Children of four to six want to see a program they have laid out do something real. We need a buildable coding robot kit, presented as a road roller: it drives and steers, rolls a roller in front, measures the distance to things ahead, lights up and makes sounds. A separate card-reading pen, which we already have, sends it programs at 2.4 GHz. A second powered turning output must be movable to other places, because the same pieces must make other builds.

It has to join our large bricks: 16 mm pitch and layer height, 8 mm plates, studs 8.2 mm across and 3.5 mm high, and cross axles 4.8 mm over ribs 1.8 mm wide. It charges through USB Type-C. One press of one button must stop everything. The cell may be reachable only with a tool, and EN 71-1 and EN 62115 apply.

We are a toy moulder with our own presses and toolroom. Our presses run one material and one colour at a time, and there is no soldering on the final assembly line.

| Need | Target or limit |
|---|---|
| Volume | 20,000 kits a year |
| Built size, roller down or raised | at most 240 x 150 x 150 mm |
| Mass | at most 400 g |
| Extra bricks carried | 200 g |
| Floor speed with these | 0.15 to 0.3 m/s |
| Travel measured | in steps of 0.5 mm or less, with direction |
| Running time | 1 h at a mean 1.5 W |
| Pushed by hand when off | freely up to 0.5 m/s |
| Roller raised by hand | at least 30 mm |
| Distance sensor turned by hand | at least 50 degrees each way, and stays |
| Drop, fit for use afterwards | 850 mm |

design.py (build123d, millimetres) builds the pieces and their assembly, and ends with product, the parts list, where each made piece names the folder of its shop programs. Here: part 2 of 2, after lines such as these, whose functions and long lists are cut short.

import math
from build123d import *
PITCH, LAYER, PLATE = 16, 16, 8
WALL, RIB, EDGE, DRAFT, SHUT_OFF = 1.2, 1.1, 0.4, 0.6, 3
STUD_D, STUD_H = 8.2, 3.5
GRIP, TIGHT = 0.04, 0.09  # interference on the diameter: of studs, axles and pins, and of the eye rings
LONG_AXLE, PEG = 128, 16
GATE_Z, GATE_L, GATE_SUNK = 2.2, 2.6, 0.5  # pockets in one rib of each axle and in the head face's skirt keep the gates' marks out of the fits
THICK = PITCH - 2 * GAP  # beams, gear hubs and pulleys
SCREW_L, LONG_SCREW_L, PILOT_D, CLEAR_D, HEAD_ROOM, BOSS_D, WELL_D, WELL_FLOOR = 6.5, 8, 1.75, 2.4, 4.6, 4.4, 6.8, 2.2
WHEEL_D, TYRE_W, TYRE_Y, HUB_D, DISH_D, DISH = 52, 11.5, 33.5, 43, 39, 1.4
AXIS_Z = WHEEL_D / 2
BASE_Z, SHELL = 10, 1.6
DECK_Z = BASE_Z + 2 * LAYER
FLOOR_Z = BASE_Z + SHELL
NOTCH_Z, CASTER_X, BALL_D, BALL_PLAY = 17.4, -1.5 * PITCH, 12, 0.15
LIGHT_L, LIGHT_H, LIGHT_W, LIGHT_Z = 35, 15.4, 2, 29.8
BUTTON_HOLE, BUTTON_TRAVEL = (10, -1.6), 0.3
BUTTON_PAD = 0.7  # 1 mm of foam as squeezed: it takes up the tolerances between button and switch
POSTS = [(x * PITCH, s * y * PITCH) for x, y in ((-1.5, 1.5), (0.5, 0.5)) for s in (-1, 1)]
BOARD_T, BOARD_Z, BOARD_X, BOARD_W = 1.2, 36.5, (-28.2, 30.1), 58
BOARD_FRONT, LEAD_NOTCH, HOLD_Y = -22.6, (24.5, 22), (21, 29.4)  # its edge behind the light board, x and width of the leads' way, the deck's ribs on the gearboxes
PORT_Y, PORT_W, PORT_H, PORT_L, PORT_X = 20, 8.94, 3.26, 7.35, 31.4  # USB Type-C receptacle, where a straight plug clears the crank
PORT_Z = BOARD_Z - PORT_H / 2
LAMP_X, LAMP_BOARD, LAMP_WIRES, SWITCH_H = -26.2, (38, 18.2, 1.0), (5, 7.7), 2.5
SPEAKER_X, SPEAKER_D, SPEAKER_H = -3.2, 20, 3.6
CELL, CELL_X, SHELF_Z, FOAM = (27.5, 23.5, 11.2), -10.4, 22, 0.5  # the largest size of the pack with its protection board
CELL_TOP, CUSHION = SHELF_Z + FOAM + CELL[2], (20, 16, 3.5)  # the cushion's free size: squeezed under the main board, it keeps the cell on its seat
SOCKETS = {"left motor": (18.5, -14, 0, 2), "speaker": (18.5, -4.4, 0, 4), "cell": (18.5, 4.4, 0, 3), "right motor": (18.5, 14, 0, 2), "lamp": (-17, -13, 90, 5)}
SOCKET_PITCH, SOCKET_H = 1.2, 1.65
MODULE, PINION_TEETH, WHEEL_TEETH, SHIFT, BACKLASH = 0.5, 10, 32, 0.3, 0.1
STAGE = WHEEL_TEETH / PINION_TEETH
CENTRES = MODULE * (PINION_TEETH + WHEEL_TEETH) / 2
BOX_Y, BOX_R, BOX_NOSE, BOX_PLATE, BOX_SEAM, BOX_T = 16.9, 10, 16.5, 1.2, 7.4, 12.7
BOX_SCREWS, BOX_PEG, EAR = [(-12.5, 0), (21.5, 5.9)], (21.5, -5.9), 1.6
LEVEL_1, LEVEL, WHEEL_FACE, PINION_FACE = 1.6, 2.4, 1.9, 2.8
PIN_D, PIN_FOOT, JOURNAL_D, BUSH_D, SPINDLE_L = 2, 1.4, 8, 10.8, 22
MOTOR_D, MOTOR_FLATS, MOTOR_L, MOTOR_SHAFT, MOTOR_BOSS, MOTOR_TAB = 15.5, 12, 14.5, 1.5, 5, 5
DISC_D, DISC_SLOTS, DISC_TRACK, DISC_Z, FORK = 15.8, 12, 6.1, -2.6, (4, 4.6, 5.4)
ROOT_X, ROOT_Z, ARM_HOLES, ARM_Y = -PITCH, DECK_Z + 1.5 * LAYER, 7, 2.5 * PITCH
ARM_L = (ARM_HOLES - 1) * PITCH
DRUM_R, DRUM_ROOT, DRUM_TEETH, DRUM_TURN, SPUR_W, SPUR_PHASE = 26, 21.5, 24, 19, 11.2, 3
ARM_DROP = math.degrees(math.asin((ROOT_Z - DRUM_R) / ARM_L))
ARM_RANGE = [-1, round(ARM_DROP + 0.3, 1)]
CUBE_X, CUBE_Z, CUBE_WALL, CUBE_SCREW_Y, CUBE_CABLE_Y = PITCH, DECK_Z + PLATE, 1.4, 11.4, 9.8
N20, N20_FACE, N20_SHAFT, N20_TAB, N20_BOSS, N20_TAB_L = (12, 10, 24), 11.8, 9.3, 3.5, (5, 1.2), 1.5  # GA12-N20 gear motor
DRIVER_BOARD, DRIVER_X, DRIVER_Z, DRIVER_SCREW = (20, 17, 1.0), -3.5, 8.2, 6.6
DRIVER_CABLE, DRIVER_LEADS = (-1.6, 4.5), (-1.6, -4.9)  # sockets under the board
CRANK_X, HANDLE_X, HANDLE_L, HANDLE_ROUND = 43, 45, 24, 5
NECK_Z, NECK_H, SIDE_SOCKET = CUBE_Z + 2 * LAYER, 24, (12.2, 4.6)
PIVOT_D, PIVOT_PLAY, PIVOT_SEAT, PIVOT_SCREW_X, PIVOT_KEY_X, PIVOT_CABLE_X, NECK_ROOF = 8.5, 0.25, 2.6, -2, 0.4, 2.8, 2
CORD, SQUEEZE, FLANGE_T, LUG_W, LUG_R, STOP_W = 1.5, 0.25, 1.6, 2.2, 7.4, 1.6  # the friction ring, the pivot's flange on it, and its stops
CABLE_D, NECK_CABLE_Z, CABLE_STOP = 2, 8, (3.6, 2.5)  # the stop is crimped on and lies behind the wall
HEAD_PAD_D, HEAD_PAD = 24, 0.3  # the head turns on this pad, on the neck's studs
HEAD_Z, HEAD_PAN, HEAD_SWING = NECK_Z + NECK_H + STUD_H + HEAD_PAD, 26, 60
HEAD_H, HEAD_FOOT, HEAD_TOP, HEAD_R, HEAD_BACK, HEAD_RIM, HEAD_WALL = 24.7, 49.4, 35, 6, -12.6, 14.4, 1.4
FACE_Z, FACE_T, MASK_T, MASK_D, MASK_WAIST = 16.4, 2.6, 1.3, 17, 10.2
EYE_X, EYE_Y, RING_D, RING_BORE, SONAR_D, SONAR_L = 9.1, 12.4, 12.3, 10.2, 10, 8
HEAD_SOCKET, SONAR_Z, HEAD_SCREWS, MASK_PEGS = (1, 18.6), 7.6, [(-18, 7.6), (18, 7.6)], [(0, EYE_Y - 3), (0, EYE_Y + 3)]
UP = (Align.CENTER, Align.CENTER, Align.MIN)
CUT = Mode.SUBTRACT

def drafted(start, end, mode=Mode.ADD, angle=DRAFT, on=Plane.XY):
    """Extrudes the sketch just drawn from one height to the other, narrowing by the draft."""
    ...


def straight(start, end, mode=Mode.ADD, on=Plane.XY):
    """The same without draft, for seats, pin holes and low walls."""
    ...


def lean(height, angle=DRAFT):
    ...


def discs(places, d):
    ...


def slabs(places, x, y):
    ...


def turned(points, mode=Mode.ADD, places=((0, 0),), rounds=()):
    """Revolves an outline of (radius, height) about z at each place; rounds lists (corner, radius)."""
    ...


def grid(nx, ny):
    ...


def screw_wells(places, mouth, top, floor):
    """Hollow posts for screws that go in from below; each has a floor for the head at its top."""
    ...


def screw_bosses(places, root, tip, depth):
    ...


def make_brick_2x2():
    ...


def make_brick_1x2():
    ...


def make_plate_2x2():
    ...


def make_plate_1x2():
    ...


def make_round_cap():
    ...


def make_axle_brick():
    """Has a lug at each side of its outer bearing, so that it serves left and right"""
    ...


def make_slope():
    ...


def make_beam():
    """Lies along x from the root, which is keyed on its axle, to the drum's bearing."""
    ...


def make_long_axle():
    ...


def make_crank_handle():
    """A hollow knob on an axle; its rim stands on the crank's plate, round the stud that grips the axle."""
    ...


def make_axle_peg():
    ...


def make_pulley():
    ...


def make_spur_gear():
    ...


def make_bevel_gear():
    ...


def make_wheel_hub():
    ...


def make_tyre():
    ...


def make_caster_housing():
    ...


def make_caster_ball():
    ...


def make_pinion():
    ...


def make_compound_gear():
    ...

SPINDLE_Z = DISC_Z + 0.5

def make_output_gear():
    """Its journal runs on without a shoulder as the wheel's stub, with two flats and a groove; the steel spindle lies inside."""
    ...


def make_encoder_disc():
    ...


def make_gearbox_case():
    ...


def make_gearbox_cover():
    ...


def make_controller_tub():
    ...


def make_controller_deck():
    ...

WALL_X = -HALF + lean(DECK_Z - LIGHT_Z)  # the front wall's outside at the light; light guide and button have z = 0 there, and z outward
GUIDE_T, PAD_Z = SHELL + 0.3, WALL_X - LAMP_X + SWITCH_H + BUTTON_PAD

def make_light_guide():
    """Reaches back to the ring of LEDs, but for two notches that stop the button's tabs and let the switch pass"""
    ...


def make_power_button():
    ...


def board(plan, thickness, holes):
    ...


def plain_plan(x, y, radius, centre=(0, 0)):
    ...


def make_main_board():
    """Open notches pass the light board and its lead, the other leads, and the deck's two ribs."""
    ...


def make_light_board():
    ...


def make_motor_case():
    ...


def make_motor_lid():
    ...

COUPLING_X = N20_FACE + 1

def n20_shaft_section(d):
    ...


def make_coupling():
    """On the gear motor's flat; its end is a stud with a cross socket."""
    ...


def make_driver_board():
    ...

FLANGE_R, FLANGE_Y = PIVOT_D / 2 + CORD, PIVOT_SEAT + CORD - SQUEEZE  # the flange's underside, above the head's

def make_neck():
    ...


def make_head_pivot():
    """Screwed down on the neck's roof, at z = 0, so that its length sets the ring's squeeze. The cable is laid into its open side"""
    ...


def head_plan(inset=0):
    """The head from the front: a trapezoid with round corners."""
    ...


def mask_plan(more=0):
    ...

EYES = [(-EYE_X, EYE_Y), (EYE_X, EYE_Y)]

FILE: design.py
HEAD_BOARD_Z, HEAD_PAD_BACK = SONAR_Z - BOARD_T, HEAD_BACK + 3.2
PIVOT_PLANE = Plane((0, 0, 0), (1, 0, 0), (0, 1, 0))


def make_head_shell():
    with BuildPart() as part:
        add(head_plan())
        drafted(HEAD_RIM, HEAD_BACK)
        fillet(part.edges().group_by(Axis.Z)[0], 3)
        fillet(part.edges().group_by(Axis.Z)[-1], 0.7)
        with BuildPart(mode=CUT) as room:
            add(head_plan(HEAD_WALL))
            drafted(HEAD_RIM, HEAD_BACK + HEAD_WALL)
            fillet(room.edges().group_by(Axis.Z)[0], 3 - HEAD_WALL)
        root = HEAD_BACK + 1
        seat = PIVOT_SEAT + lean(root)
        slabs([(0, (seat + 1) / 2)], 2 * FLANGE_R + 0.8, seat - 1)  # seat of the friction ring
        drafted(root, FLANGE_R)
        slabs([(0, (FLANGE_Y + FLANGE_T + 1.5) / 2)], STOP_W + 2 * lean(root + LUG_R), FLANGE_Y + FLANGE_T - 1.5)  # stops the pivot's lugs
        drafted(root, -FLANGE_R - 0.25)
        screw_wells(HEAD_SCREWS, HEAD_BACK, HEAD_BOARD_Z, SHELL)
        with BuildSketch():
            Circle(HEAD_PAD_D / 2)
            with Locations((0, -HEAD_PAD_BACK + HEAD_PAD_D / 2)):
                Rectangle(HEAD_PAD_D, HEAD_PAD_D, mode=CUT)
        straight(-HEAD_PAD, HEAD_WALL / 2, on=PIVOT_PLANE)
        discs([(0, 0)], PIVOT_D + PIVOT_PLAY)
        straight(-HEAD_PAD, seat, CUT, PIVOT_PLANE)
    return part.part


def make_head_face():
    back = FACE_Z - FACE_T
    with BuildPart() as part:
        add(head_plan(HEAD_WALL + 0.12))
        straight(back, FACE_Z)
        fillet(part.edges().group_by(Axis.Z)[-1], 1.9)
        add(head_plan(HEAD_WALL + 0.12))  # skirt
        drafted(back, back - 2)
        add(head_plan(HEAD_WALL + WALL))
        straight(back, back - 2, CUT)
        for y, length, mode in ((HEAD_WALL + WALL, GATE_L + 2 * WALL, Mode.ADD), (HEAD_WALL + 0.12, GATE_L, CUT)):  # the skirt steps in at the gate
            slabs([(0, y)], length, 2 * GATE_SUNK)
            straight(back, back - 2, mode)
        screw_bosses(HEAD_SCREWS, back + 0.2, SONAR_Z, 6)
        add(mask_plan(0.1))
        straight(FACE_Z - MASK_T, FACE_Z, CUT)
        for places, d in ((EYES, RING_D - TIGHT), (MASK_PEGS, PIN_D + 0.15)):
            discs(places, d)
            straight(back, FACE_Z, CUT)
    return part.part


def make_eye_mask():
    with BuildPart() as part:
        add(mask_plan())
        straight(FACE_Z - MASK_T, FACE_Z + 0.1)
        fillet(part.edges().group_by(Axis.Z)[-1], EDGE)
        discs(EYES, RING_D + 0.1)
        straight(FACE_Z - MASK_T, FACE_Z + 0.1, CUT)
        seat, end = FACE_Z - MASK_T, FACE_Z - FACE_T - 1
        turned([(0, seat), (PIN_D / 2, seat), (PIN_D / 2, end + 0.3), (PIN_D / 2 - 0.3, end), (0, end)], places=MASK_PEGS)
    return part.part


def make_eye_ring():
    back, end, r = FACE_Z - FACE_T, SONAR_Z + 1, RING_D / 2
    with BuildPart() as part:
        turned([(RING_BORE / 2, FACE_Z + 0.1), (r - 0.15, FACE_Z + 0.1), (r, FACE_Z - 0.05), (r, back), (r + 0.9, back), (r + 0.9, back - 1.1), (r + 0.6, back - 1.1), (r + 0.5, end), (RING_BORE / 2 + lean(FACE_Z - end), end)])
    return part.part


def make_head_board():
    return board(head_plan(HEAD_WALL + 0.6), BOARD_T, HEAD_SCREWS)


# ---- Bought parts


def make_screw(length):
    with BuildPart() as part:
        turned([(0, -length), (0.2, -length), (1.1, 1.76 - length), (1.1, 0), (2.1, 0), (2.1, 1.06), (1.4, 1.83), (0, 1.83)])
        for size in ((2.2, 0.5), (0.5, 2.2)):
            slabs([(0, 0)], *size)
            straight(0.9, 1.83, CUT)
    return part.part


def make_pin(length):
    with BuildPart() as part:
        r = PIN_D / 2
        turned([(0, 0), (r - 0.2, 0), (r, 0.2), (r, length - 0.2), (r - 0.2, length), (0, length)])
    return part.part


def make_spindle():
    """Knurled where the second gear sits; the knurl is drawn as a plain band"""
    r, start = PIN_D / 2, LEVEL_1 + LEVEL + 0.4 - SPINDLE_Z
    end, knurl = start + WHEEL_FACE + PINION_FACE - 0.8, r + 0.09
    with BuildPart() as part:
        add(make_pin(SPINDLE_L))
        turned([(0, start), (r, start), (knurl, start + 0.3), (knurl, end - 0.3), (r, end), (0, end)])
    return part.part


def make_motor():
    """020-size brushed motor: the can, with its two tabs at the back."""
    with BuildPart() as part:
        with BuildSketch():
            Circle(MOTOR_D / 2)
            Rectangle(MOTOR_D, MOTOR_FLATS, mode=Mode.INTERSECT)
        straight(0, -MOTOR_L)
        discs([(0, 0)], MOTOR_BOSS)
        straight(-MOTOR_L - 1.2, BOX_PLATE - 0.1)
        slabs([(-MOTOR_TAB, 0), (MOTOR_TAB, 0)], 0.4, 1.6)
        straight(-MOTOR_L, -MOTOR_L - 1.4)
        turned([(0, -MOTOR_L), (0.78, -MOTOR_L), (0.78, -11), (4.9, -11), (4.9, -2), (0.78, -2), (0.78, BOX_PLATE), (0, BOX_PLATE)], CUT)
    return part.part


def make_motor_rotor():
    with BuildPart() as part:
        r, end = MOTOR_SHAFT / 2, LEVEL_1 + WHEEL_FACE + 0.3
        turned([(0, 0.1 - MOTOR_L), (r, 0.1 - MOTOR_L), (r, -10.9), (4.7, -10.9), (4.7, -2.1), (r, -2.1), (r, end), (0, end)])
    return part.part


def make_gear_motor():
    with BuildPart() as part:
        with BuildSketch():
            Circle(N20[0] / 2)
            Rectangle(*N20[:2], mode=Mode.INTERSECT)
        straight(-9, -N20[2])
        slabs([(0, 0)], *N20[:2])
        straight(0, -9)
        discs([(0, 0)], 4)
        straight(0, 0.7)
        slabs([(-N20_TAB, 0), (N20_TAB, 0)], 0.4, 1.4)
        straight(-N20[2], -N20[2] - N20_TAB_L)
        discs([(0, 0)], N20_BOSS[0])
        straight(-N20[2], -N20[2] - N20_BOSS[1])
        turned([(0, -6), (1.53, -6), (1.53, -4), (2.6, -4), (2.6, -2), (1.53, -2), (1.53, 0.7), (0, 0.7)], CUT)
    return part.part


def make_gear_motor_shaft():
    with BuildPart() as part:
        turned([(0, -5.9), (1.5, -5.9), (1.5, -3.95), (2.5, -3.95), (2.5, -2.05), (1.5, -2.05), (1.5, 1), (0, 1)])
        add(n20_shaft_section(3))
        straight(1, N20_SHAFT)
    return part.part


def block(x, y, z, radius):
    with BuildPart() as part:
        add(plain_plan(x, y, radius))
        extrude(amount=z)
    return part.part


def make_sleeve(d, length, bore=0):
    with BuildPart() as part:
        turned([(bore / 2, 0), (d / 2, 0), (d / 2, length), (bore / 2, length)])
    return part.part


def make_cell():
    with BuildPart() as part:
        Box(*CELL, align=UP)
        fillet(part.edges().filter_by(Axis.X), 1)
    return part.part


def make_speaker():
    with BuildPart() as part:
        r = SPEAKER_D / 2
        turned([(0, 1), (r - 1.5, 0.5), (r - 1.5, 0), (r, 0), (r, 2), (5, 2.4), (5, SPEAKER_H), (0, SPEAKER_H)])
    return part.part


def make_transducer():
    """Open 40 kHz type: a cone in an aluminium can, behind a mesh."""
    r = SONAR_D / 2
    with BuildPart() as part:
        turned([(0, 0), (r, 0), (r, SONAR_L), (0, SONAR_L)])
        turned([(0, 3), (3.6, 4.6), (3.6, 2), (r - 0.4, 2), (r - 0.4, SONAR_L - 0.2), (0, SONAR_L - 0.2)], CUT)
        with BuildSketch():
            with GridLocations(0.9, 0.9, 11, 11):
                Rectangle(0.68, 0.68)
            Circle(r - 0.45, mode=Mode.INTERSECT)
        straight(SONAR_L - 0.3, SONAR_L, CUT)
    return part.part


def make_o_ring():
    with BuildPart() as part:
        Torus((PIVOT_D + CORD) / 2, CORD / 2)
    return part.part


def make_encoder_fork():
    with BuildPart() as part:
        Box(*FORK, align=UP)
        with BuildSketch(Plane.YZ):
            Polygon((-1, 2), (1, 2), (1, FORK[2] - 0.6), (1.6, FORK[2]), (-1.6, FORK[2]), (-1, FORK[2] - 0.6), align=None)
        extrude(amount=FORK[0] / 2, both=True, mode=CUT)
    return part.part


def make_port():
    """USB Type-C receptacle, 8.34 x 2.56 inside; z = 0 at its mouth."""
    with BuildPart() as part:
        add(plain_plan(PORT_W, PORT_H, 1.3))
        straight(0, -PORT_L)
        add(plain_plan(8.34, 2.56, 1.2))
        straight(0, -6.2, CUT)
        slabs([(0, 0)], 6.7, 0.7)
        straight(-6.2, -1.7)
    return part.part


PLUG_BOOT = 6


def make_plug():
    """Angled USB Type-C plug; the cable leaves toward +y."""
    with BuildPart() as part:
        add(plain_plan(8.34, 2.56, 1.2))
        straight(0.5, -6.1)
        slabs([(0, 0)], 6.8, 0.8)
        straight(-6.1, -1.5, CUT)
        add(plain_plan(12, 6, 2.4))
        straight(0.5, 7.5)
        discs([(0, 4.5)], 3.6)
        straight(-2, -PLUG_BOOT, on=Plane.XZ)
    return part.part


def make_connector(ways, pitch, height):
    """JST socket; the wires leave toward +x. Its keyed plug is drawn as one with it"""
    with BuildPart() as part:
        width = (ways - 1) * pitch + 3
        Box(4.3, width, height, align=UP)
        with Locations((3, 0, 0.3)):
            Box(2, width - 0.6, height - 0.6, align=UP)
    return part.part


def make_flat_connector(ways):
    """Pico-EZmate socket, whose keyed plug is pressed in from above; the wires leave toward +x. The two are drawn as one"""
    return block(4.5, (ways - 1) * SOCKET_PITCH + 3, SOCKET_H, 0.3)


def make_switch():
    with BuildPart() as part:
        Box(4.2, 3.2, SWITCH_H - BUTTON_TRAVEL, align=UP)
        discs([(0, 0)], 2.3)
        straight(1 - BUTTON_TRAVEL, SWITCH_H, CUT)
    return part.part


def make_switch_plunger():
    with BuildPart() as part:
        discs([(0, 0)], 2.2)
        straight(1, SWITCH_H)
    return part.part


# ---- Places

SIDES = {"left": -1, "right": 1}


def at_side(side, x, y, z, turn=0):
    """z of the piece points out of that side of the robot; x of the piece to the rear, then turned rear end up."""
    return Pos(x, side * y, z) * Rot(0, -turn, 0) * Rot(-90 * side, 0, 0)


def on_arm(side, along, above, y, turn=0):
    """The same at a place on the arm, measured from its root."""
    return Pos(ROOT_X, 0, ROOT_Z) * Rot(0, -ARM_DROP, 0) * at_side(side, -along, y, above, turn)


def phases():
    """Turn of the three compound gears and of the output at which their teeth mesh."""
    turns = [0]
    for _ in range(4):
        turns.append(180 / WHEEL_TEETH - turns[-1] / STAGE)
    return turns[1:]


BOXES = [at_side(side, 0, BOX_Y, AXIS_Z) for side in SIDES.values()]
GEARS = [Pos(CENTRES * (1 - k % 2), 0, LEVEL_1 + k * LEVEL) * Rot(0, 0, turn) for k, turn in enumerate(phases())]
WHEELS = [box * Pos(0, 0, TYRE_Y - BOX_Y) * Rot(0, 0, phases()[3]) for box in BOXES]
DRUM_AT = on_arm(1, ARM_L, 0, 0).position
DRUM_ROLL = DRUM_TURN - ARM_DROP
ALONG_Y = Rot(0, 0, 90)
REARWARD = Location(Plane((0, 0, 0), (0, 1, 0), (1, 0, 0)))  # z of the piece to the rear, y up
FORWARD = Location(Plane((0, 0, 0), (0, -1, 0), (-1, 0, 0)))
UNDER = Rot(180, 0, 0)
CUBE = Pos(CUBE_X, 0, CUBE_Z + LAYER)
HEAD = Pos(0, 0, HEAD_Z) * Rot(0, 0, HEAD_PAN) * FORWARD
HEAD_PLUG = HEAD * Pos(*HEAD_SOCKET, HEAD_BOARD_Z) * Rot(0, 0, 180) * UNDER
DRIVER = CUBE * Pos(DRIVER_X, 0, DRIVER_Z)
PLUGS = [Pos(PORT_X, side * PORT_Y, PORT_Z) * REARWARD for side in SIDES.values()]
FRONT = Pos(WALL_X, 0, LIGHT_Z) * FORWARD
LAMP_Z = SHELF_Z + LAMP_BOARD[1] / 2
SWITCH = Pos(LAMP_X, 0, LIGHT_Z) * FORWARD
SHOULDER_Z = DECK_Z + 2 * LAYER
CABLE_STOPS = [Pos(12.15, 0, NECK_Z + NECK_CABLE_Z), CUBE * Pos(10.8, CUBE_CABLE_Y, 0)]


def drum_gear(side, y):
    return on_arm(side, ARM_L, 0, y, DRUM_ROLL + 90 * (1 + side))


def socket(name):
    x, y, way, _ = SOCKETS[name]
    return Pos(x, y, BOARD_Z + BOARD_T) * Rot(0, 0, way)


def point(place, *local):
    return [round(v, 3) for v in (place * Pos(*local)).position]


if __name__ == "__main__":
    both = SIDES.values()
    brick_2x2, brick_1x2, plate_2x2, plate_1x2 = make_brick_2x2(), make_brick_1x2(), make_plate_2x2(), make_plate_1x2()

    axle_brick, slope, cap, beam, pulley = make_axle_brick(), make_slope(), make_round_cap(), make_beam(), make_pulley()
    long_axle, spur_gear, bevel_gear, hub, tyre = make_long_axle(), make_spur_gear(), make_bevel_gear(), make_wheel_hub(), make_tyre()
    case, cover, pinion, compound, output = make_gearbox_case(), make_gearbox_cover(), make_pinion(), make_compound_gear(), make_output_gear()
    motor, rotor, disc, fork, gear_pin, spindle = make_motor(), make_motor_rotor(), make_encoder_disc(), make_encoder_fork(), make_pin(14), make_spindle()
    screw, long_screw, cable_stop = make_screw(SCREW_L), make_screw(LONG_SCREW_L), make_sleeve(*CABLE_STOP, CABLE_D)
    port, plug, ring, transducer = make_port(), make_plug(), make_eye_ring(), make_transducer()
    motor_plug, cable_plug = make_flat_connector(2), make_connector(4, 1, 2.9)
    assembly = Compound(children=[
        Location() * make_controller_tub(),  # Controller tub-1
        Location() * make_controller_deck(),  # Controller deck-1
        FRONT * make_light_guide(),  # Light guide-1
        FRONT * make_power_button(),  # Power button-1
        FRONT * Pos(0, 0, PAD_Z - BUTTON_PAD) * make_sleeve(3, BUTTON_PAD),  # Button pad-1
        Pos(LAMP_X + LAMP_BOARD[2], 0, LAMP_Z) * FORWARD * make_light_board(),  # Light board-1
        SWITCH * make_switch(),  # Power switch-1
        SWITCH * make_switch_plunger(),  # Switch plunger-1
        Pos(SPEAKER_X, 0, FLOOR_Z) * make_speaker(),  # Speaker-1
        Pos(CELL_X, 0, SHELF_Z) * block(CELL[0] - 2, CELL[1] - 1, FOAM, 2),  # Cell pad-1
        Pos(CELL_X, 0, SHELF_Z + FOAM) * make_cell(),  # Cell-1
        Pos(CELL_X, 0, CELL_TOP) * block(*CUSHION[:2], BOARD_Z - CELL_TOP, 2),  # Cell cushion-1
        Pos(0, 0, BOARD_Z) * make_main_board(),  # Main board-1
        *[place * port for place in PLUGS],  # Type-C port
        *[Pos(0, s * (BOX_Y + DISC_Z), BOARD_Z) * UNDER * fork for s in both],  # Encoder fork
        *[socket(f"{name} motor") * motor_plug for name in SIDES],  # Motor connector
        socket("speaker") * make_flat_connector(4),  # Speaker connector-1
        socket("cell") * make_flat_connector(3),  # Cell connector-1
        socket("lamp") * make_flat_connector(5),  # Lamp connector-1
        *[Pos(x, y, BOARD_Z - WELL_FLOOR) * UNDER * long_screw for x, y in POSTS],  # Long screw
        *[box * case for box in BOXES],  # Gearbox case
        *[box * cover for box in BOXES],  # Gearbox cover
        *[box * Pos(x, y, BOX_SEAM + EAR) * screw for box in BOXES for x, y in BOX_SCREWS],  # Screw
        *[box * Pos(2 * CENTRES, 0) * motor for box in BOXES],  # Wheel motor
        *[box * Pos(2 * CENTRES, 0) * rotor for box in BOXES],  # Motor rotor
        *[box * Pos(2 * CENTRES, 0, LEVEL_1 - 0.1) * pinion for box in BOXES],  # Pinion
        *[box * Pos(CENTRES, 0, -PIN_FOOT) * gear_pin for box in BOXES],  # Gear pin
        *[box * gear * compound for box in BOXES for gear in GEARS[:3]],  # Compound gear
        *[box * GEARS[3] * output for box in BOXES],  # Output gear
        *[box * Pos(0, 0, SPINDLE_Z) * spindle for box in BOXES],  # Output spindle
        *[box * Pos(0, 0, DISC_Z) * disc for box in BOXES],  # Encoder disc
        *[place * hub for place in WHEELS],  # Wheel hub
        *[place * tyre for place in WHEELS],  # Tyre
        Pos(CASTER_X, 0, BASE_Z) * ALONG_Y * make_caster_housing(),  # Caster housing-1
        Pos(CASTER_X, 0, BALL_D / 2) * make_caster_ball(),  # Caster ball-1
        *[Pos(-PITCH, s * PITCH, DECK_Z) * brick_2x2 for s in both],  # Brick 2x2
        *[Pos(PITCH, s * 1.5 * PITCH, DECK_Z + k * LAYER) * brick_1x2 for k in (0, 1) for s in both],  # Brick 1x2
        *[Pos(ROOT_X, s * PITCH, DECK_Z + LAYER) * Rot(0, 0, 90 + 90 * s) * axle_brick for s in both],  # Axle brick
        Pos(CUBE_X, 0, DECK_Z) * plate_2x2,  # Plate 2x2-1
        CUBE * make_motor_case(),  # Motor case-1
        CUBE * make_motor_lid(),  # Motor lid-1
        CUBE * Pos(N20_FACE, 0, 0) * REARWARD * make_gear_motor(),  # Gear motor-1
        CUBE * Pos(N20_FACE, 0, 0) * REARWARD * make_gear_motor_shaft(),  # Gear motor shaft-1
        CUBE * Pos(COUPLING_X, 0, 0) * REARWARD * make_coupling(),  # Coupling-1
        DRIVER * make_driver_board(),  # Driver board-1
        DRIVER * Pos(*DRIVER_CABLE) * UNDER * cable_plug,  # Cable connector-1
        DRIVER * Pos(*DRIVER_LEADS) * UNDER * make_connector(2, 1, 2.9),  # Two-way connector-1
        *[CUBE * Pos(DRIVER_X + s * DRIVER_SCREW, 0, DRIVER_Z) * UNDER * screw for s in both],  # Screw
        *[CUBE * Pos(0, s * CUBE_SCREW_Y, -SHELL) * UNDER * screw for s in both],  # Screw
        Pos(CRANK_X, -PITCH / 2, ROOT_Z + PITCH / 2) * REARWARD * plate_2x2,  # Plate 2x2-2
        Pos(CRANK_X + PLATE + STUD_H - PEG, 0, ROOT_Z) * REARWARD * make_axle_peg(),  # Axle peg-1
        Pos(HANDLE_X, -PITCH, ROOT_Z + PITCH) * REARWARD * make_crank_handle(),  # Crank handle-1
        *[Pos(-PITCH / 2, s * 2 * PITCH, SHOULDER_Z) * slope for s in both],  # Slope
        *[Pos(x, s * 1.5 * PITCH, SHOULDER_Z + LAYER) * cap for s in both for x, _ in grid(2, 1)],  # Round cap
        Pos(-1.5 * PITCH, 0, SHOULDER_Z) * ALONG_Y * brick_1x2,  # Chest brick-1
        Pos(-1.5 * PITCH, 0, SHOULDER_Z + LAYER) * ALONG_Y * plate_1x2,  # Chest plate-1
        Pos(-PITCH / 2, 0, SHOULDER_Z) * ALONG_Y * plate_1x2,  # Plate 1x2-1
        Pos(0, 0, NECK_Z) * make_neck(),  # Neck-1
        *[place * REARWARD * cable_stop for place in CABLE_STOPS],  # Cable stop
        Pos(0, 0, NECK_Z + NECK_H) * make_head_pivot(),  # Head pivot-1
        Pos(PIVOT_SCREW_X, 0, NECK_Z + NECK_H - NECK_ROOF) * UNDER * screw,  # Screw-9
        Pos(0, 0, HEAD_Z + (PIVOT_SEAT + FLANGE_Y) / 2) * make_o_ring(),  # Friction ring-1
        HEAD * make_head_shell(),  # Head shell-1
        HEAD * make_head_face(),  # Head face-1
        HEAD * make_eye_mask(),  # Eye mask-1
        *[HEAD * Pos(*eye) * ring for eye in EYES],  # Eye ring
        *[HEAD * Pos(*eye, SONAR_Z) * transducer for eye in EYES],  # Ultrasonic transducer
        HEAD * Pos(0, 0, HEAD_BOARD_Z) * make_head_board(),  # Head board-1
        HEAD_PLUG * cable_plug,  # Cable connector-2
        *[HEAD * Pos(x, y, HEAD_BOARD_Z - SHELL) * UNDER * long_screw for x, y in HEAD_SCREWS],  # Long screw
        *[place * plug for place in PLUGS],  # Type-C plug
        *[on_arm(s, 0, 0, ARM_Y, 180) * beam for s in both],  # Beam
        *[on_arm(s, 2.5 * PITCH, PITCH / 2, ARM_Y - THICK / 2 - LAYER) * brick_2x2 for s in both],  # Brick 2x2
        *[on_arm(s, 2.5 * PITCH, PITCH, ARM_Y - THICK / 2) * brick_1x2 for s in both],  # Brick 1x2
        on_arm(1, 0, 0, -LONG_AXLE / 2) * long_axle,  # Long axle-1
        on_arm(1, ARM_L, 0, -LONG_AXLE / 2, DRUM_ROLL) * long_axle,  # Long axle-2
        *[on_arm(s, 0, 0, LONG_AXLE / 2 - THICK, -90 * s) * pulley for s in both],  # Pulley
        *[on_arm(s, ARM_L, 0, LONG_AXLE / 2 - THICK, DRUM_ROLL + 90 * (1 - s)) * pulley for s in both],  # Pulley
        *[drum_gear(-1, -s * PITCH / 2) * spur_gear for s in both],  # Spur gear
        *[drum_gear(s, 1.5 * PITCH) * bevel_gear for s in both],  # Bevel gear
    ])

    # ---- The product

    WHITE, BLUE, ORANGE, GREEN, YELLOW = "#f6f6f6 plastic", "#1b90d2 plastic", "#f0571f plastic", "#8fd23a plastic", "#e6c41e plastic"
    CYAN, NATURAL, GREY, BLACK, ACETAL = "#19f0f0 plastic", "#ece8dc plastic", "#9a9c9e plastic", "black plastic", "acetal (POM)"
    X, Y, Z = [1, 0, 0], [0, 1, 0], [0, 0, 1]
    AHEAD, BELOW = [-1, 0, 0], [0, 0, -1]
    GAZE = [-math.cos(math.radians(HEAD_PAN)), -math.sin(math.radians(HEAD_PAN)), 0]
    NAPE = [-v for v in GAZE]
    SIDE_LIST = [(name, side, k + 1) for k, (name, side) in enumerate(SIDES.items())]

    def made(name, finish, material="ABS", folder=None):
        return {name: {"folder": folder or name.lower().replace(" ", "_"), "material": material, "finish": finish}}

    def bought(name, sold_as, finish, material, grams):
        return {name: {"bought": sold_as, "finish": finish, "material": material, "grams": grams}}

    def put(what, way=None, travel=30, **more):
        return {"put": what if isinstance(what, list) else [what], **({"from": way, "travel": travel} if way else {}), **more}

    def group(name, *steps):
        return {"group": name, "steps": list(steps)}

    def numbered(name, *numbers):
        return [f"{name}-{n}" for n in numbers]

    def wire(d, colour, *points, cores=1):
        """Each point is (place, direction), on the frame unless a body's name comes first."""
        return {"d": d, "cores": cores, "finish": f"{colour} plastic", "through": [list(p) if len(p) == 3 else ["frame", *p] for p in points]}

    WHEEL_MOTOR = "brushed DC motor 020, 15.5 x 12 x 14.5, 3.3 V 9000 rpm, 1.5 mN m and 0.65 A stalled, with knurled shaft and suppressor capacitor"
    GEAR_MOTOR = "N20 gear motor 5 V 70 rpm, 0.09 N m stalled, with suppressor capacitor"
    TACT_SWITCH = "tactile switch PTS810 SJG, 3.9 N, 12 V 50 mA"
    pieces = {
        **made("Controller tub", WHITE), **made("Controller deck", WHITE), **made("Light guide", CYAN, "PC"), **made("Power button", WHITE),
        **made("Gearbox case", NATURAL, "PA6"), **made("Gearbox cover", NATURAL, "PA6"), **made("Pinion", NATURAL, "PA6"), **made("Compound gear", NATURAL, ACETAL),
        **made("Output gear", GREY, ACETAL), **made("Encoder disc", BLACK, ACETAL), **made("Wheel hub", WHITE), **made("Tyre", "#3d4043 plastic", "TPE"),
        **made("Caster housing", BLUE), **made("Brick 2x2", BLUE), **made("Brick 1x2", BLUE), **made("Chest brick", WHITE, folder="brick_1x2"),
        **made("Plate 2x2", BLUE), **made("Plate 1x2", BLUE), **made("Chest plate", ORANGE, folder="plate_1x2"), **made("Axle brick", BLUE),
        **made("Slope", GREEN), **made("Round cap", ORANGE), **made("Beam", BLUE), **made("Pulley", ORANGE), **made("Spur gear", YELLOW), **made("Bevel gear", YELLOW),
        **made("Long axle", ORANGE, ACETAL), **made("Crank handle", ORANGE, ACETAL), **made("Axle peg", ORANGE, ACETAL),
        **made("Motor case", BLUE), **made("Motor lid", BLUE), **made("Coupling", GREY, ACETAL),
        **made("Neck", WHITE), **made("Head pivot", WHITE, ACETAL), **made("Head shell", WHITE), **made("Head face", WHITE), **made("Eye mask", ORANGE), **made("Eye ring", CYAN, "PC"),
        **made("Main board", "green plastic", "FR4"), **made("Light board", "green plastic", "FR4"), **made("Driver board", "green plastic", "FR4"), **made("Head board", "green plastic", "FR4"),
        "Screw": {"bought": f"TAPPING 2.2x{SCREW_L}"}, "Long screw": {"bought": f"TAPPING 2.2x{LONG_SCREW_L}"}, "Gear pin": {"bought": "ISO2338 2x14"},
        "Friction ring": {"bought": f"ORING {PIVOT_D}x{CORD}"},
        **bought("Output spindle", "steel gear shaft 2 x 22, knurled for its gear", "steel", "steel", 0.55),
        **bought("Button pad", "self-adhesive foam dot 3 x 1", "black rubber", "foam", 0.01),
        **bought("Cable stop", "crimp sleeve 3.6 x 2.5 for a 2 mm cable", "brass", "brass", 0.15),
        **bought("Caster ball", "acetal ball 12 mm", "#e9e9e9 plastic", ACETAL, 1.3),
        **bought("Wheel motor", WHEEL_MOTOR, "zinc steel", "steel", 7.5), **bought("Motor rotor", WHEEL_MOTOR, "copper", "steel", 3),
        **bought("Gear motor", GEAR_MOTOR, "zinc steel", "steel", 9), **bought("Gear motor shaft", GEAR_MOTOR, "steel", "steel", 0.8),
        **bought("Cell", "lithium polymer cell 112325, 3.7 V 0.55 Ah, with protection circuit and thermistor", "aluminium", "lithium polymer", 12),
        **bought("Cell pad", "double-sided foam tape 0.5 mm", "black rubber", "foam", 0.1),
        **bought("Cell cushion", "self-adhesive PE foam pad {} x {} x {}, 90 kPa at 25 %".format(*CUSHION), "black rubber", "foam", 0.05),
        **bought("Speaker", "speaker 20 mm, 8 ohm 0.5 W", "blackened steel", "steel", 2.4),
        **bought("Ultrasonic transducer", "ultrasonic transducer 10 mm, 40 kHz", "aluminium", "aluminium", 0.7),
        **bought("Encoder fork", "slotted optical encoder sensor, two channels 0.8 mm apart in quadrature, 2 mm gap, 20 mA", BLACK, "PC", 0.1),
        **bought("Power switch", TACT_SWITCH, "steel", "steel", 0.05), **bought("Switch plunger", TACT_SWITCH, BLACK, "PA6", 0.01),
        **bought("Type-C port", "USB Type-C receptacle, 16 pins, 5 V 3 A", "steel", "stainless steel 304", 0.8),
        **bought("Type-C plug", "USB Type-C up-angle plug, moulded on its cable, 5 V 3 A", WHITE, "PVC", 1.8),
        **bought("Two-way connector", "JST SH socket and plug, 2 pins, 1 A", NATURAL, "PA6", 0.1),
        **bought("Cable connector", "JST SH socket and plug, 4 pins, 1 A", NATURAL, "PA6", 0.15),
        **bought("Motor connector", "Molex Pico-EZmate socket and plug, 2 pins, 2 A", BLACK, "PA6", 0.06),
        **bought("Cell connector", "Molex Pico-EZmate socket and plug, 3 pins, 2 A", BLACK, "PA6", 0.08),
        **bought("Speaker connector", "Molex Pico-EZmate socket and plug, 4 pins, 2 A", BLACK, "PA6", 0.1),
        **bought("Lamp connector", "Molex Pico-EZmate socket and plug, 5 pins, 2 A", BLACK, "PA6", 0.12),
    }

    bodies = {
        "frame": ["Controller tub-1"],
        "arm": ["Long axle-1", *numbered("Beam", 1, 2), *numbered("Pulley", 1, 2), *numbered("Brick 2x2", 3, 4), *numbered("Brick 1x2", 5, 6)],
        "drum": ["Long axle-2", *numbered("Spur gear", 1, 2), *numbered("Bevel gear", 1, 2), *numbered("Pulley", 3, 4)],
        "head": ["Head shell-1", "Head face-1", "Eye mask-1", "Head board-1", "Cable connector-2", *numbered("Eye ring", 1, 2),
                 *numbered("Ultrasonic transducer", 1, 2), *numbered("Long screw", 5, 6)],
        "crank": ["Gear motor shaft-1", "Coupling-1", "Plate 2x2-2", "Axle peg-1", "Crank handle-1"],
        "ball": ["Caster ball-1"],
        "button": ["Power button-1", "Button pad-1", "Switch plunger-1"],
    }
    joints = [
        {"name": "arm", "type": "hinge", "on": "frame", "moves": "arm", "at": [ROOT_X, 0, ROOT_Z], "axis": Y, "range": ARM_RANGE, "holds_by": "hand", "lifted": True},  # it falls back until the drum stands on the floor
        {"name": "drum", "type": "hinge", "on": "arm", "moves": "drum", "at": list(DRUM_AT), "axis": Y},
        {"name": "head", "type": "hinge", "on": "frame", "moves": "head", "at": [0, 0, HEAD_Z], "axis": Z,
         "range": [-HEAD_SWING - HEAD_PAN, HEAD_SWING - HEAD_PAN], "holds_by": ["Friction ring-1", "Head shell-1"]},
        {"name": "crank", "type": "hinge", "on": "frame", "moves": "crank", "at": [CRANK_X, 0, ROOT_Z], "axis": X},
        {"name": "caster", "type": "ball", "on": "frame", "moves": "ball", "at": [CASTER_X, 0, BALL_D / 2], "axis": Z},
        {"name": "button", "type": "slide", "on": "frame", "moves": "button", "at": [WALL_X, 0, LIGHT_Z], "axis": X, "range": [0, BUTTON_TRAVEL]},
    ]
    pressed = [
        ("Caster housing-1", "Controller tub-1"), ("Plate 2x2-1", "Controller deck-1"), ("Motor case-1", "Plate 2x2-1"),
        ("Coupling-1", "Gear motor shaft-1"), ("Axle peg-1", "Coupling-1"), ("Plate 2x2-2", "Axle peg-1"), ("Plate 2x2-2", "Coupling-1"), ("Crank handle-1", "Plate 2x2-2"),
        ("Chest plate-1", "Chest brick-1"), ("Neck-1", "Plate 1x2-1"), ("Neck-1", "Motor lid-1"),
    ]
    soldered = [(name, "Main board-1") for name in [*numbered("Type-C port", 1, 2), *numbered("Encoder fork", 1, 2), *numbered("Motor connector", 1, 2), "Speaker connector-1", "Cell connector-1", "Lamp connector-1"]]
    soldered += [("Power switch-1", "Light board-1"), *[(name, "Head board-1") for name in ["Cable connector-2", *numbered("Ultrasonic transducer", 1, 2)]]]
    soldered += [(name, "Driver board-1") for name in ("Cable connector-1", "Two-way connector-1")]
    couples, groups = [], []
    drives = [{"joint": "crank", "by": ["Gear motor-1", "Gear motor shaft-1"], "rated": 0.02, "peak": 0.09, "speed": 420}]
    for name, side, n in SIDE_LIST:
        box, out, inward = BOXES[n - 1], [0, side, 0], [0, -side, 0]
        gears = numbered("Compound gear", 3 * n - 2, 3 * n - 1, 3 * n)
        # From the wheel back to the motor: joint and body, the gear that meshes, its distance from the wheel's axis
        train = [(f"{name} wheel", f"Output gear-{n}", 0), (f"{name} third gear", gears[2], CENTRES), (f"{name} second gear", gears[1], 0),
                 (f"{name} first gear", gears[0], CENTRES), (f"{name} rotor", f"Pinion-{n}", 2 * CENTRES)]
        for joint, gear, x in train:
            bodies[joint] = [gear]
            joints.append({"name": joint, "type": "hinge", "on": "frame", "moves": joint, "at": point(box, x, 0, 0), "axis": Y})
        bodies[f"{name} wheel"] += [f"Wheel hub-{n}", f"Tyre-{n}"]
        bodies[f"{name} second gear"] += [f"Output spindle-{n}", f"Encoder disc-{n}"]
        bodies[f"{name} rotor"].append(f"Motor rotor-{n}")
        couples += [{"follows": fast[0], "drive": slow[0], "ratio": -STAGE, "between": [fast[1], slow[1]]} for slow, fast in zip(train, train[1:])]
        drives.append({"joint": f"{name} wheel", "by": [f"Wheel motor-{n}", f"Motor rotor-{n}"], "rated": 0.02, "peak": 0.1, "speed": 515})  # speed at no load
        pressed += [(f"{a}-{n}", f"{b}-{n}") for a, b in (("Wheel motor", "Gearbox case"), ("Pinion", "Motor rotor"), ("Gear pin", "Gearbox case"),
                                                          ("Encoder disc", "Output spindle"), ("Tyre", "Wheel hub"), ("Axle brick", "Brick 2x2"), ("Slope", "Axle brick"))]
        pressed.append((gears[1], f"Output spindle-{n}"))
        pressed += [(f"{piece}-{n}", "Controller deck-1") for piece in ("Brick 2x2", "Brick 1x2")]
        pressed += [(piece, f"Axle brick-{n}") for piece in ("Chest brick-1", "Plate 1x2-1")]
        pressed += [(f"Brick 1x2-{n + 2}", f"Brick 1x2-{n}"), (f"Slope-{n}", f"Brick 1x2-{n + 2}"), (f"Eye ring-{n}", "Head face-1"), (f"Type-C plug-{n}", f"Type-C port-{n}")]
        pressed += [(cap_name, f"Slope-{n}") for cap_name in numbered("Round cap", 2 * n - 1, 2 * n)]
        pressed += [(f"Beam-{n}", "Long axle-1"), (f"Pulley-{n}", "Long axle-1"), (f"Brick 2x2-{n + 2}", f"Beam-{n}"), (f"Brick 1x2-{n + 4}", f"Brick 2x2-{n + 2}")]
        pressed += [(piece, "Long axle-2") for piece in (f"Spur gear-{n}", f"Bevel gear-{n}", f"Pulley-{n + 2}")]
        groups += [
            group(f"{name} spindle", put(f"Output spindle-{n}"), put(gears[1], inward, 12)),
            group(f"{name} gearbox", put(f"Gearbox case-{n}"), put([f"Wheel motor-{n}", f"Motor rotor-{n}"], inward, 12), put(f"Pinion-{n}", out, 10), put(f"Gear pin-{n}", out, 14),
                  put(gears[0], out, 14), put(f"@{name} spindle", out, 16), put(gears[2], out, 16), put(f"Output gear-{n}", out, 18), put(f"Gearbox cover-{n}", out, 22),
                  put(numbered("Screw", 2 * n - 1, 2 * n), out, 14), put(f"Encoder disc-{n}", inward, 18)),
            group(f"{name} wheel", put(f"Wheel hub-{n}"), put(f"Tyre-{n}", inward, 16)),
            group(f"{name} arm", put(f"Beam-{n}"), put(f"Brick 2x2-{n + 2}", inward, 8), put(f"Brick 1x2-{n + 4}", out, 20)),
        ]

    order = [
        *groups,
        group("light", put("Light guide-1"), put("Power button-1", X, 10), put("Button pad-1", X, 5)),
        group("light board", put("Light board-1"), put(["Power switch-1", "Switch plunger-1"], AHEAD, 5)),
        group("main board", put("Main board-1"), put([name for name, on in soldered if on == "Main board-1" and "connector" not in name], BELOW, 10),
              put([name for name, on in soldered if on == "Main board-1" and "connector" in name], Z, 5)),
        group("caster", put("Caster housing-1"), put("Caster ball-1", BELOW, 12)),
        group("gear motor", put(["Gear motor-1", "Gear motor shaft-1"]), put("Coupling-1", X, 10)),
        group("driver board", put("Driver board-1"), put(["Cable connector-1", "Two-way connector-1"], BELOW, 5)),
        group("motor lid", put("Motor lid-1"), put("@driver board", BELOW, 14), put(numbered("Screw", 5, 6), BELOW, 18)),
        group("separate motor", put("Motor case-1"), put("@gear motor", Z, 10), put("Cable stop-2", Z, 6), put("@motor lid", Z, 10), put(numbered("Screw", 7, 8), BELOW, 24)),
        group("head board", put("Head board-1"), put(numbered("Ultrasonic transducer", 1, 2), GAZE, 5), put("Cable connector-2", NAPE, 5)),
        group("face", put("Head face-1"), put(numbered("Eye ring", 1, 2), NAPE, 12), put("Eye mask-1", GAZE, 6), put("@head board", NAPE, 12)),
        group("pivot", put("Head pivot-1"), put("Friction ring-1", BELOW, 12)),
        group("head shell", put("Head shell-1"), put("@pivot", path=[[0, 0, 9], [24 * v for v in GAZE]])),
        group("sensor", put("Neck-1"), put("@head shell", Z, 8), put("Screw-9", BELOW, 30), put("@face", GAZE, 16), put(numbered("Long screw", 5, 6), NAPE, 28), put("Cable stop-1", BELOW, 12)),
        group("drum", put("Long axle-2"), *[put(f"{gear}-{n}", [0, side, 0], 70) for gear in ("Spur gear", "Bevel gear") for _, side, n in SIDE_LIST]),
        put("Controller tub-1"), put("@light", path=[[2.1, 0, 0], [0, 0, 24]]), put("@light board", Z, 24), put("Speaker-1", Z, 34), put("Cell pad-1", Z, 24), put("Cell-1", Z, 24), put("Cell cushion-1", Z, 16),
        put("@left gearbox", Z), put("@right gearbox", Z), put("@main board", Z, 16), put("Controller deck-1", Z, 18), put(numbered("Long screw", 1, 2, 3, 4), BELOW, 36),
        put("@caster", BELOW, 14), *[put(f"@{name} wheel", [0, side, 0], 12) for name, side, _ in SIDE_LIST],
        *[put(name, Z, 24) for name in [*numbered("Brick 2x2", 1, 2), "Plate 2x2-1", *numbered("Brick 1x2", 1, 2)]], put("@separate motor", Z, 16),
        *[put(name, Z, 32) for name in [*numbered("Axle brick", 1, 2), *numbered("Brick 1x2", 3, 4)]], put("Long axle-1", [0, -1, 0], 100),
        *[put(name, Z, 24) for name in [*numbered("Slope", 1, 2), "Chest brick-1", "Plate 1x2-1", *numbered("Round cap", 1, 2, 3, 4), "Chest plate-1", "@sensor"]],
        put("@left arm", [0, -1, 0], 52), put("Pulley-1", [0, -1, 0], 20), put("@drum", Y, 40), put("@right arm", Y, 52), put("Pulley-3", [0, -1, 0], 20), put(numbered("Pulley", 2, 4), Y, 20),
        put(numbered("Type-C plug", 1, 2), X, 10), put("Axle peg-1", X, 12), put("Plate 2x2-2", X, 14), put("Crank handle-1", X, 12),
    ]

    # Rails and leads
    # VBAT 3.7 V, 1.5 A at most: cell and resettable fuse. Only the charger and the on/off latch hang on it, about 15 uA with the robot off
    # VSYS 3.7 V: VBAT behind a MOSFET that the latch toggles at each press of the power switch. So the switch cuts all three drives, whatever the programs do, until it is pressed again
    #   It feeds the regulator, the motor rail, the booster, the speaker's stage and, by a five-core lead, the light board
    # +3V3 0.2 A: regulator; radio module, sound memory, level shifter, and the encoder forks, whose four channels are inputs of the radio module
    # VM 3.3 V 1.3 A: VSYS through a diode, with a clamp, so that pushed wheels neither charge the cell nor brake; a MOSFET H-bridge for each wheel motor, red and black leads
    # +5V 0.5 A: booster; a resettable fuse of 0.35 A and a diode to each Type-C port, and by the white cables the head board and the separate motor's driver board (DRV8837, two leads, and a 5.6 V clamp for a crank turned by hand)
    # VCHG 4.7 V 0.21 A: from either port through a diode to the charger, which watches the cell's thermistor and works with the robot off
    # Every lead comes with its plugs on. Those of the controller hang over the tub's rim while the main board goes in, and are then plugged from above.
    # The head's plug passes the neck's window, the shell's bearing and the friction ring, and is mated outside the shell; the cable is laid into the pivot and the neck's slit
    # Each white cable crosses TX and RX; a level shifter on the main board stands between its 5 V lines and the radio module
    # The four cores of each white cable and the light board's five are drawn as one
    cables = []
    under_z, over_z, up_x = BOARD_Z - 3, BOARD_Z + BOARD_T + 0.9, LEAD_NOTCH[0] + 2.5

    def to_socket(name, y, pin):
        """The end of a lead: up through the rear notch at y, and forward to its pin of the socket."""
        return ([up_x, y, BOARD_Z], Z), (point(socket(name), 2.2, pin * SOCKET_PITCH, 0.9), AHEAD)

    for name, side, n in SIDE_LIST:
        for pole, colour in ((-1, "red"), (1, "black")):
            tab, y = point(BOXES[n - 1], 2 * CENTRES + pole * MOTOR_TAB, 0, -MOTOR_L - 1.2), side * (9 + pole * 0.5)
            over = ([tab[0] + 2 - 3 * pole, side * (5.6 + pole * 0.5), under_z - 0.4], [0.6, side, 0])
            cables.append(wire(0.7, colour, (tab, Z), ([tab[0] - pole, side * 1.8, under_z - 2.6], [0, 0.3 * side, 1]), over, *to_socket(f"{name} motor", y, side * pole / 2)))
    for pole, colour in ((-1, "red"), (1, "black")):
        y = -2.4 + pole * 0.45
        cables.append(wire(0.7, colour, ([SPEAKER_X + 7, y, FLOOR_Z + 2.2], Z), ([8.5, y, SHELF_Z], Z), ([9.5, y, under_z - 3], [0.3, 0, 1]), ([14, y - 0.6, under_z + 0.6], X),
                           ([up_x - 3.5, y - 1.4, under_z + 0.6], X), *to_socket("speaker", y - 2, pole / 2)))
        tab, plug_in = N20_FACE - N20[2] - N20_TAB_L + 0.3, DRIVER * Pos(*DRIVER_LEADS) * UNDER
        over = [(point(CUBE, tab, 0, N20[1] / 2 - 1), [0, -1, 0])] if pole > 0 else []
        cables.append(wire(0.6, colour, (point(CUBE, tab, pole * N20_TAB, 0.5), [0, -0.4, 1]), *over, (point(CUBE, tab + 3, -7.6, 3 + pole * 0.4), X),
                           (point(CUBE, 6, -7.6, 3 + pole * 0.4), X), (point(CUBE, 8 - pole * 0.4, -6.8, 5.4), Z), (point(CUBE, 4, -5.2 + pole * 0.5, 6.7), AHEAD), (point(plug_in, 4, -pole * 0.5, 1.5), AHEAD)))
    for k, colour in enumerate(("red", "yellow", "black"), -1):
        y = 2 + k
        cables.append(wire(0.9, colour, ([CELL_X + CELL[0] / 2, y, SHELF_Z + 5], X), ([8.5, y, under_z - 3], [0.5, 0, 1]), ([14, y + 0.6, under_z + 0.6], X),
                           ([up_x - 3.5, y + 1.6, under_z + 0.6], X), *to_socket("cell", y + 2.4, k)))
    x, y = SOCKETS["lamp"][:2]
    cables.append(wire(1.2, "grey", ([LAMP_X + LAMP_BOARD[2], LAMP_WIRES[0], LAMP_Z + LAMP_WIRES[1]], X), ([x, LAMP_WIRES[0] - 8, over_z + 0.4], [0, -1, 0]), (point(socket("lamp"), 2.2, 0, 0.9), [0, -1, 0]), cores=5))
    loop_x, boots = PORT_X + 4.5, [point(place, 0, PLUG_BOOT, 4.5) for place in PLUGS]
    in_head = [(HEAD_PLUG * Pos(4, 0, 1.4), (-1, 0, 0)), (HEAD * Pos(-11, 16.5, -2), (0, -0.3, -1)), (HEAD * Pos(-5.5, 13.5, -8), (1, -0.4, 0))]
    cables += [
        wire(CABLE_D, "white", *[("head", point(place), list((HEAD * Pos(*way)).position - HEAD.position)) for place, way in in_head],
             ([PIVOT_CABLE_X, 0, HEAD_Z + FLANGE_Y + FLANGE_T + 1], BELOW), ([PIVOT_CABLE_X, 0, NECK_Z + NECK_CABLE_Z + 7], BELOW),
             ([PIVOT_CABLE_X + 7, 0, NECK_Z + NECK_CABLE_Z], X), ([PITCH + 1, 0, NECK_Z + NECK_CABLE_Z], X), ([28, -13, 97.5], [0.4, -1, 0]), ([loop_x, -17, 84], BELOW),
             ([loop_x, -19, 66], [0, -0.2, -1]), ([loop_x, -PORT_Y - 3.5, 50], BELOW), (boots[0], BELOW), cores=4),
        wire(CABLE_D, "white", (point(DRIVER * Pos(*DRIVER_CABLE) * UNDER, 4, 0, 1.5), X), (point(CUBE, 5, 8, 4), [1, 0.6, -1]), (point(CABLE_STOPS[1], 0, 0, 0), X), (point(CUBE, PITCH, CUBE_CABLE_Y, 0), X),
             ([loop_x + 3, 15, 59], [0, 0.6, -1]), ([loop_x + 0.5, PORT_Y + 1, 49], BELOW), (boots[1], BELOW), cores=4),
    ]

    product = {
        "name": "Children's brick coding robot toy, road roller build",
        "yearly": 20000,
        "pieces": pieces,
        "bodies": bodies,
        "joins": [[*pair, "press"] for pair in pressed] + [[*pair, "solder"] for pair in soldered]
                 + [["Speaker-1", "Controller tub-1", "glue"], ["Cell pad-1", "Controller tub-1", "glue"], ["Cell-1", "Cell pad-1", "glue"], ["Cell cushion-1", "Cell-1", "glue"],
                    ["Eye mask-1", "Head face-1", "glue"], ["Button pad-1", "Power button-1", "glue"],
                    ["Caster ball-1", "Caster housing-1", "snap"], *[[f"Wheel hub-{n}", f"Output gear-{n}", "snap"] for n in (1, 2)]],
        "joints": joints,
        "stops": [{"joint": "arm", "at": ARM_RANGE[1], "between": ["Beam-1", "Slope-1"]},  # forced further, the beams lever the slopes off their studs
                  {"joint": "arm", "at": ARM_RANGE[0], "between": ["Beam-1", "Axle brick-1"]},
                  *[{"joint": "head", "at": s * HEAD_SWING - HEAD_PAN, "between": ["Head shell-1", "Head pivot-1"]} for s in both],
                  {"joint": "button", "at": 0, "between": ["Power button-1", "Light guide-1"]}, {"joint": "button", "at": BUTTON_TRAVEL, "between": ["Switch plunger-1", "Power switch-1"]}],
        "couples": couples,
        "drives": drives,
        "rolls": {"along": AHEAD, "wheels": [["left wheel", "Tyre-1"], ["right wheel", "Tyre-2"], ["drum", "Spur gear-1"]]},
        "cables": cables,
        "order": order,
        "show": [{"move": {"button": BUTTON_TRAVEL}, "seconds": 0.2}, {"move": {"button": 0}, "light": True, "seconds": 0.2},
                 {"move": {"roll": 300, "crank": 720}, "seconds": 2, "steady": True}, {"move": {"head": -70}, "seconds": 0.7}, {"move": {"head": 0, "arm": 22}, "seconds": 0.8},
                 {"move": {"arm": 0}, "seconds": 0.6}, {"move": {"roll": 0, "crank": 0}, "seconds": 2, "steady": True}],
        "tools": [{"on": "Chest plate-1", "at": [-1.5 * PITCH, 0, SHOULDER_Z + LAYER + PLATE], "payload_kg": 0.2}],  # further bricks
        "carries": [{"on": ["Chest plate-1"], "newtons": 2}],
        "spec": {"size": [198, 128, 134], "grams": 330, "volts": 3.7, "watts": 1.5, "run_hours": 1, "use": "toy", "drop_mm": 850},
    }
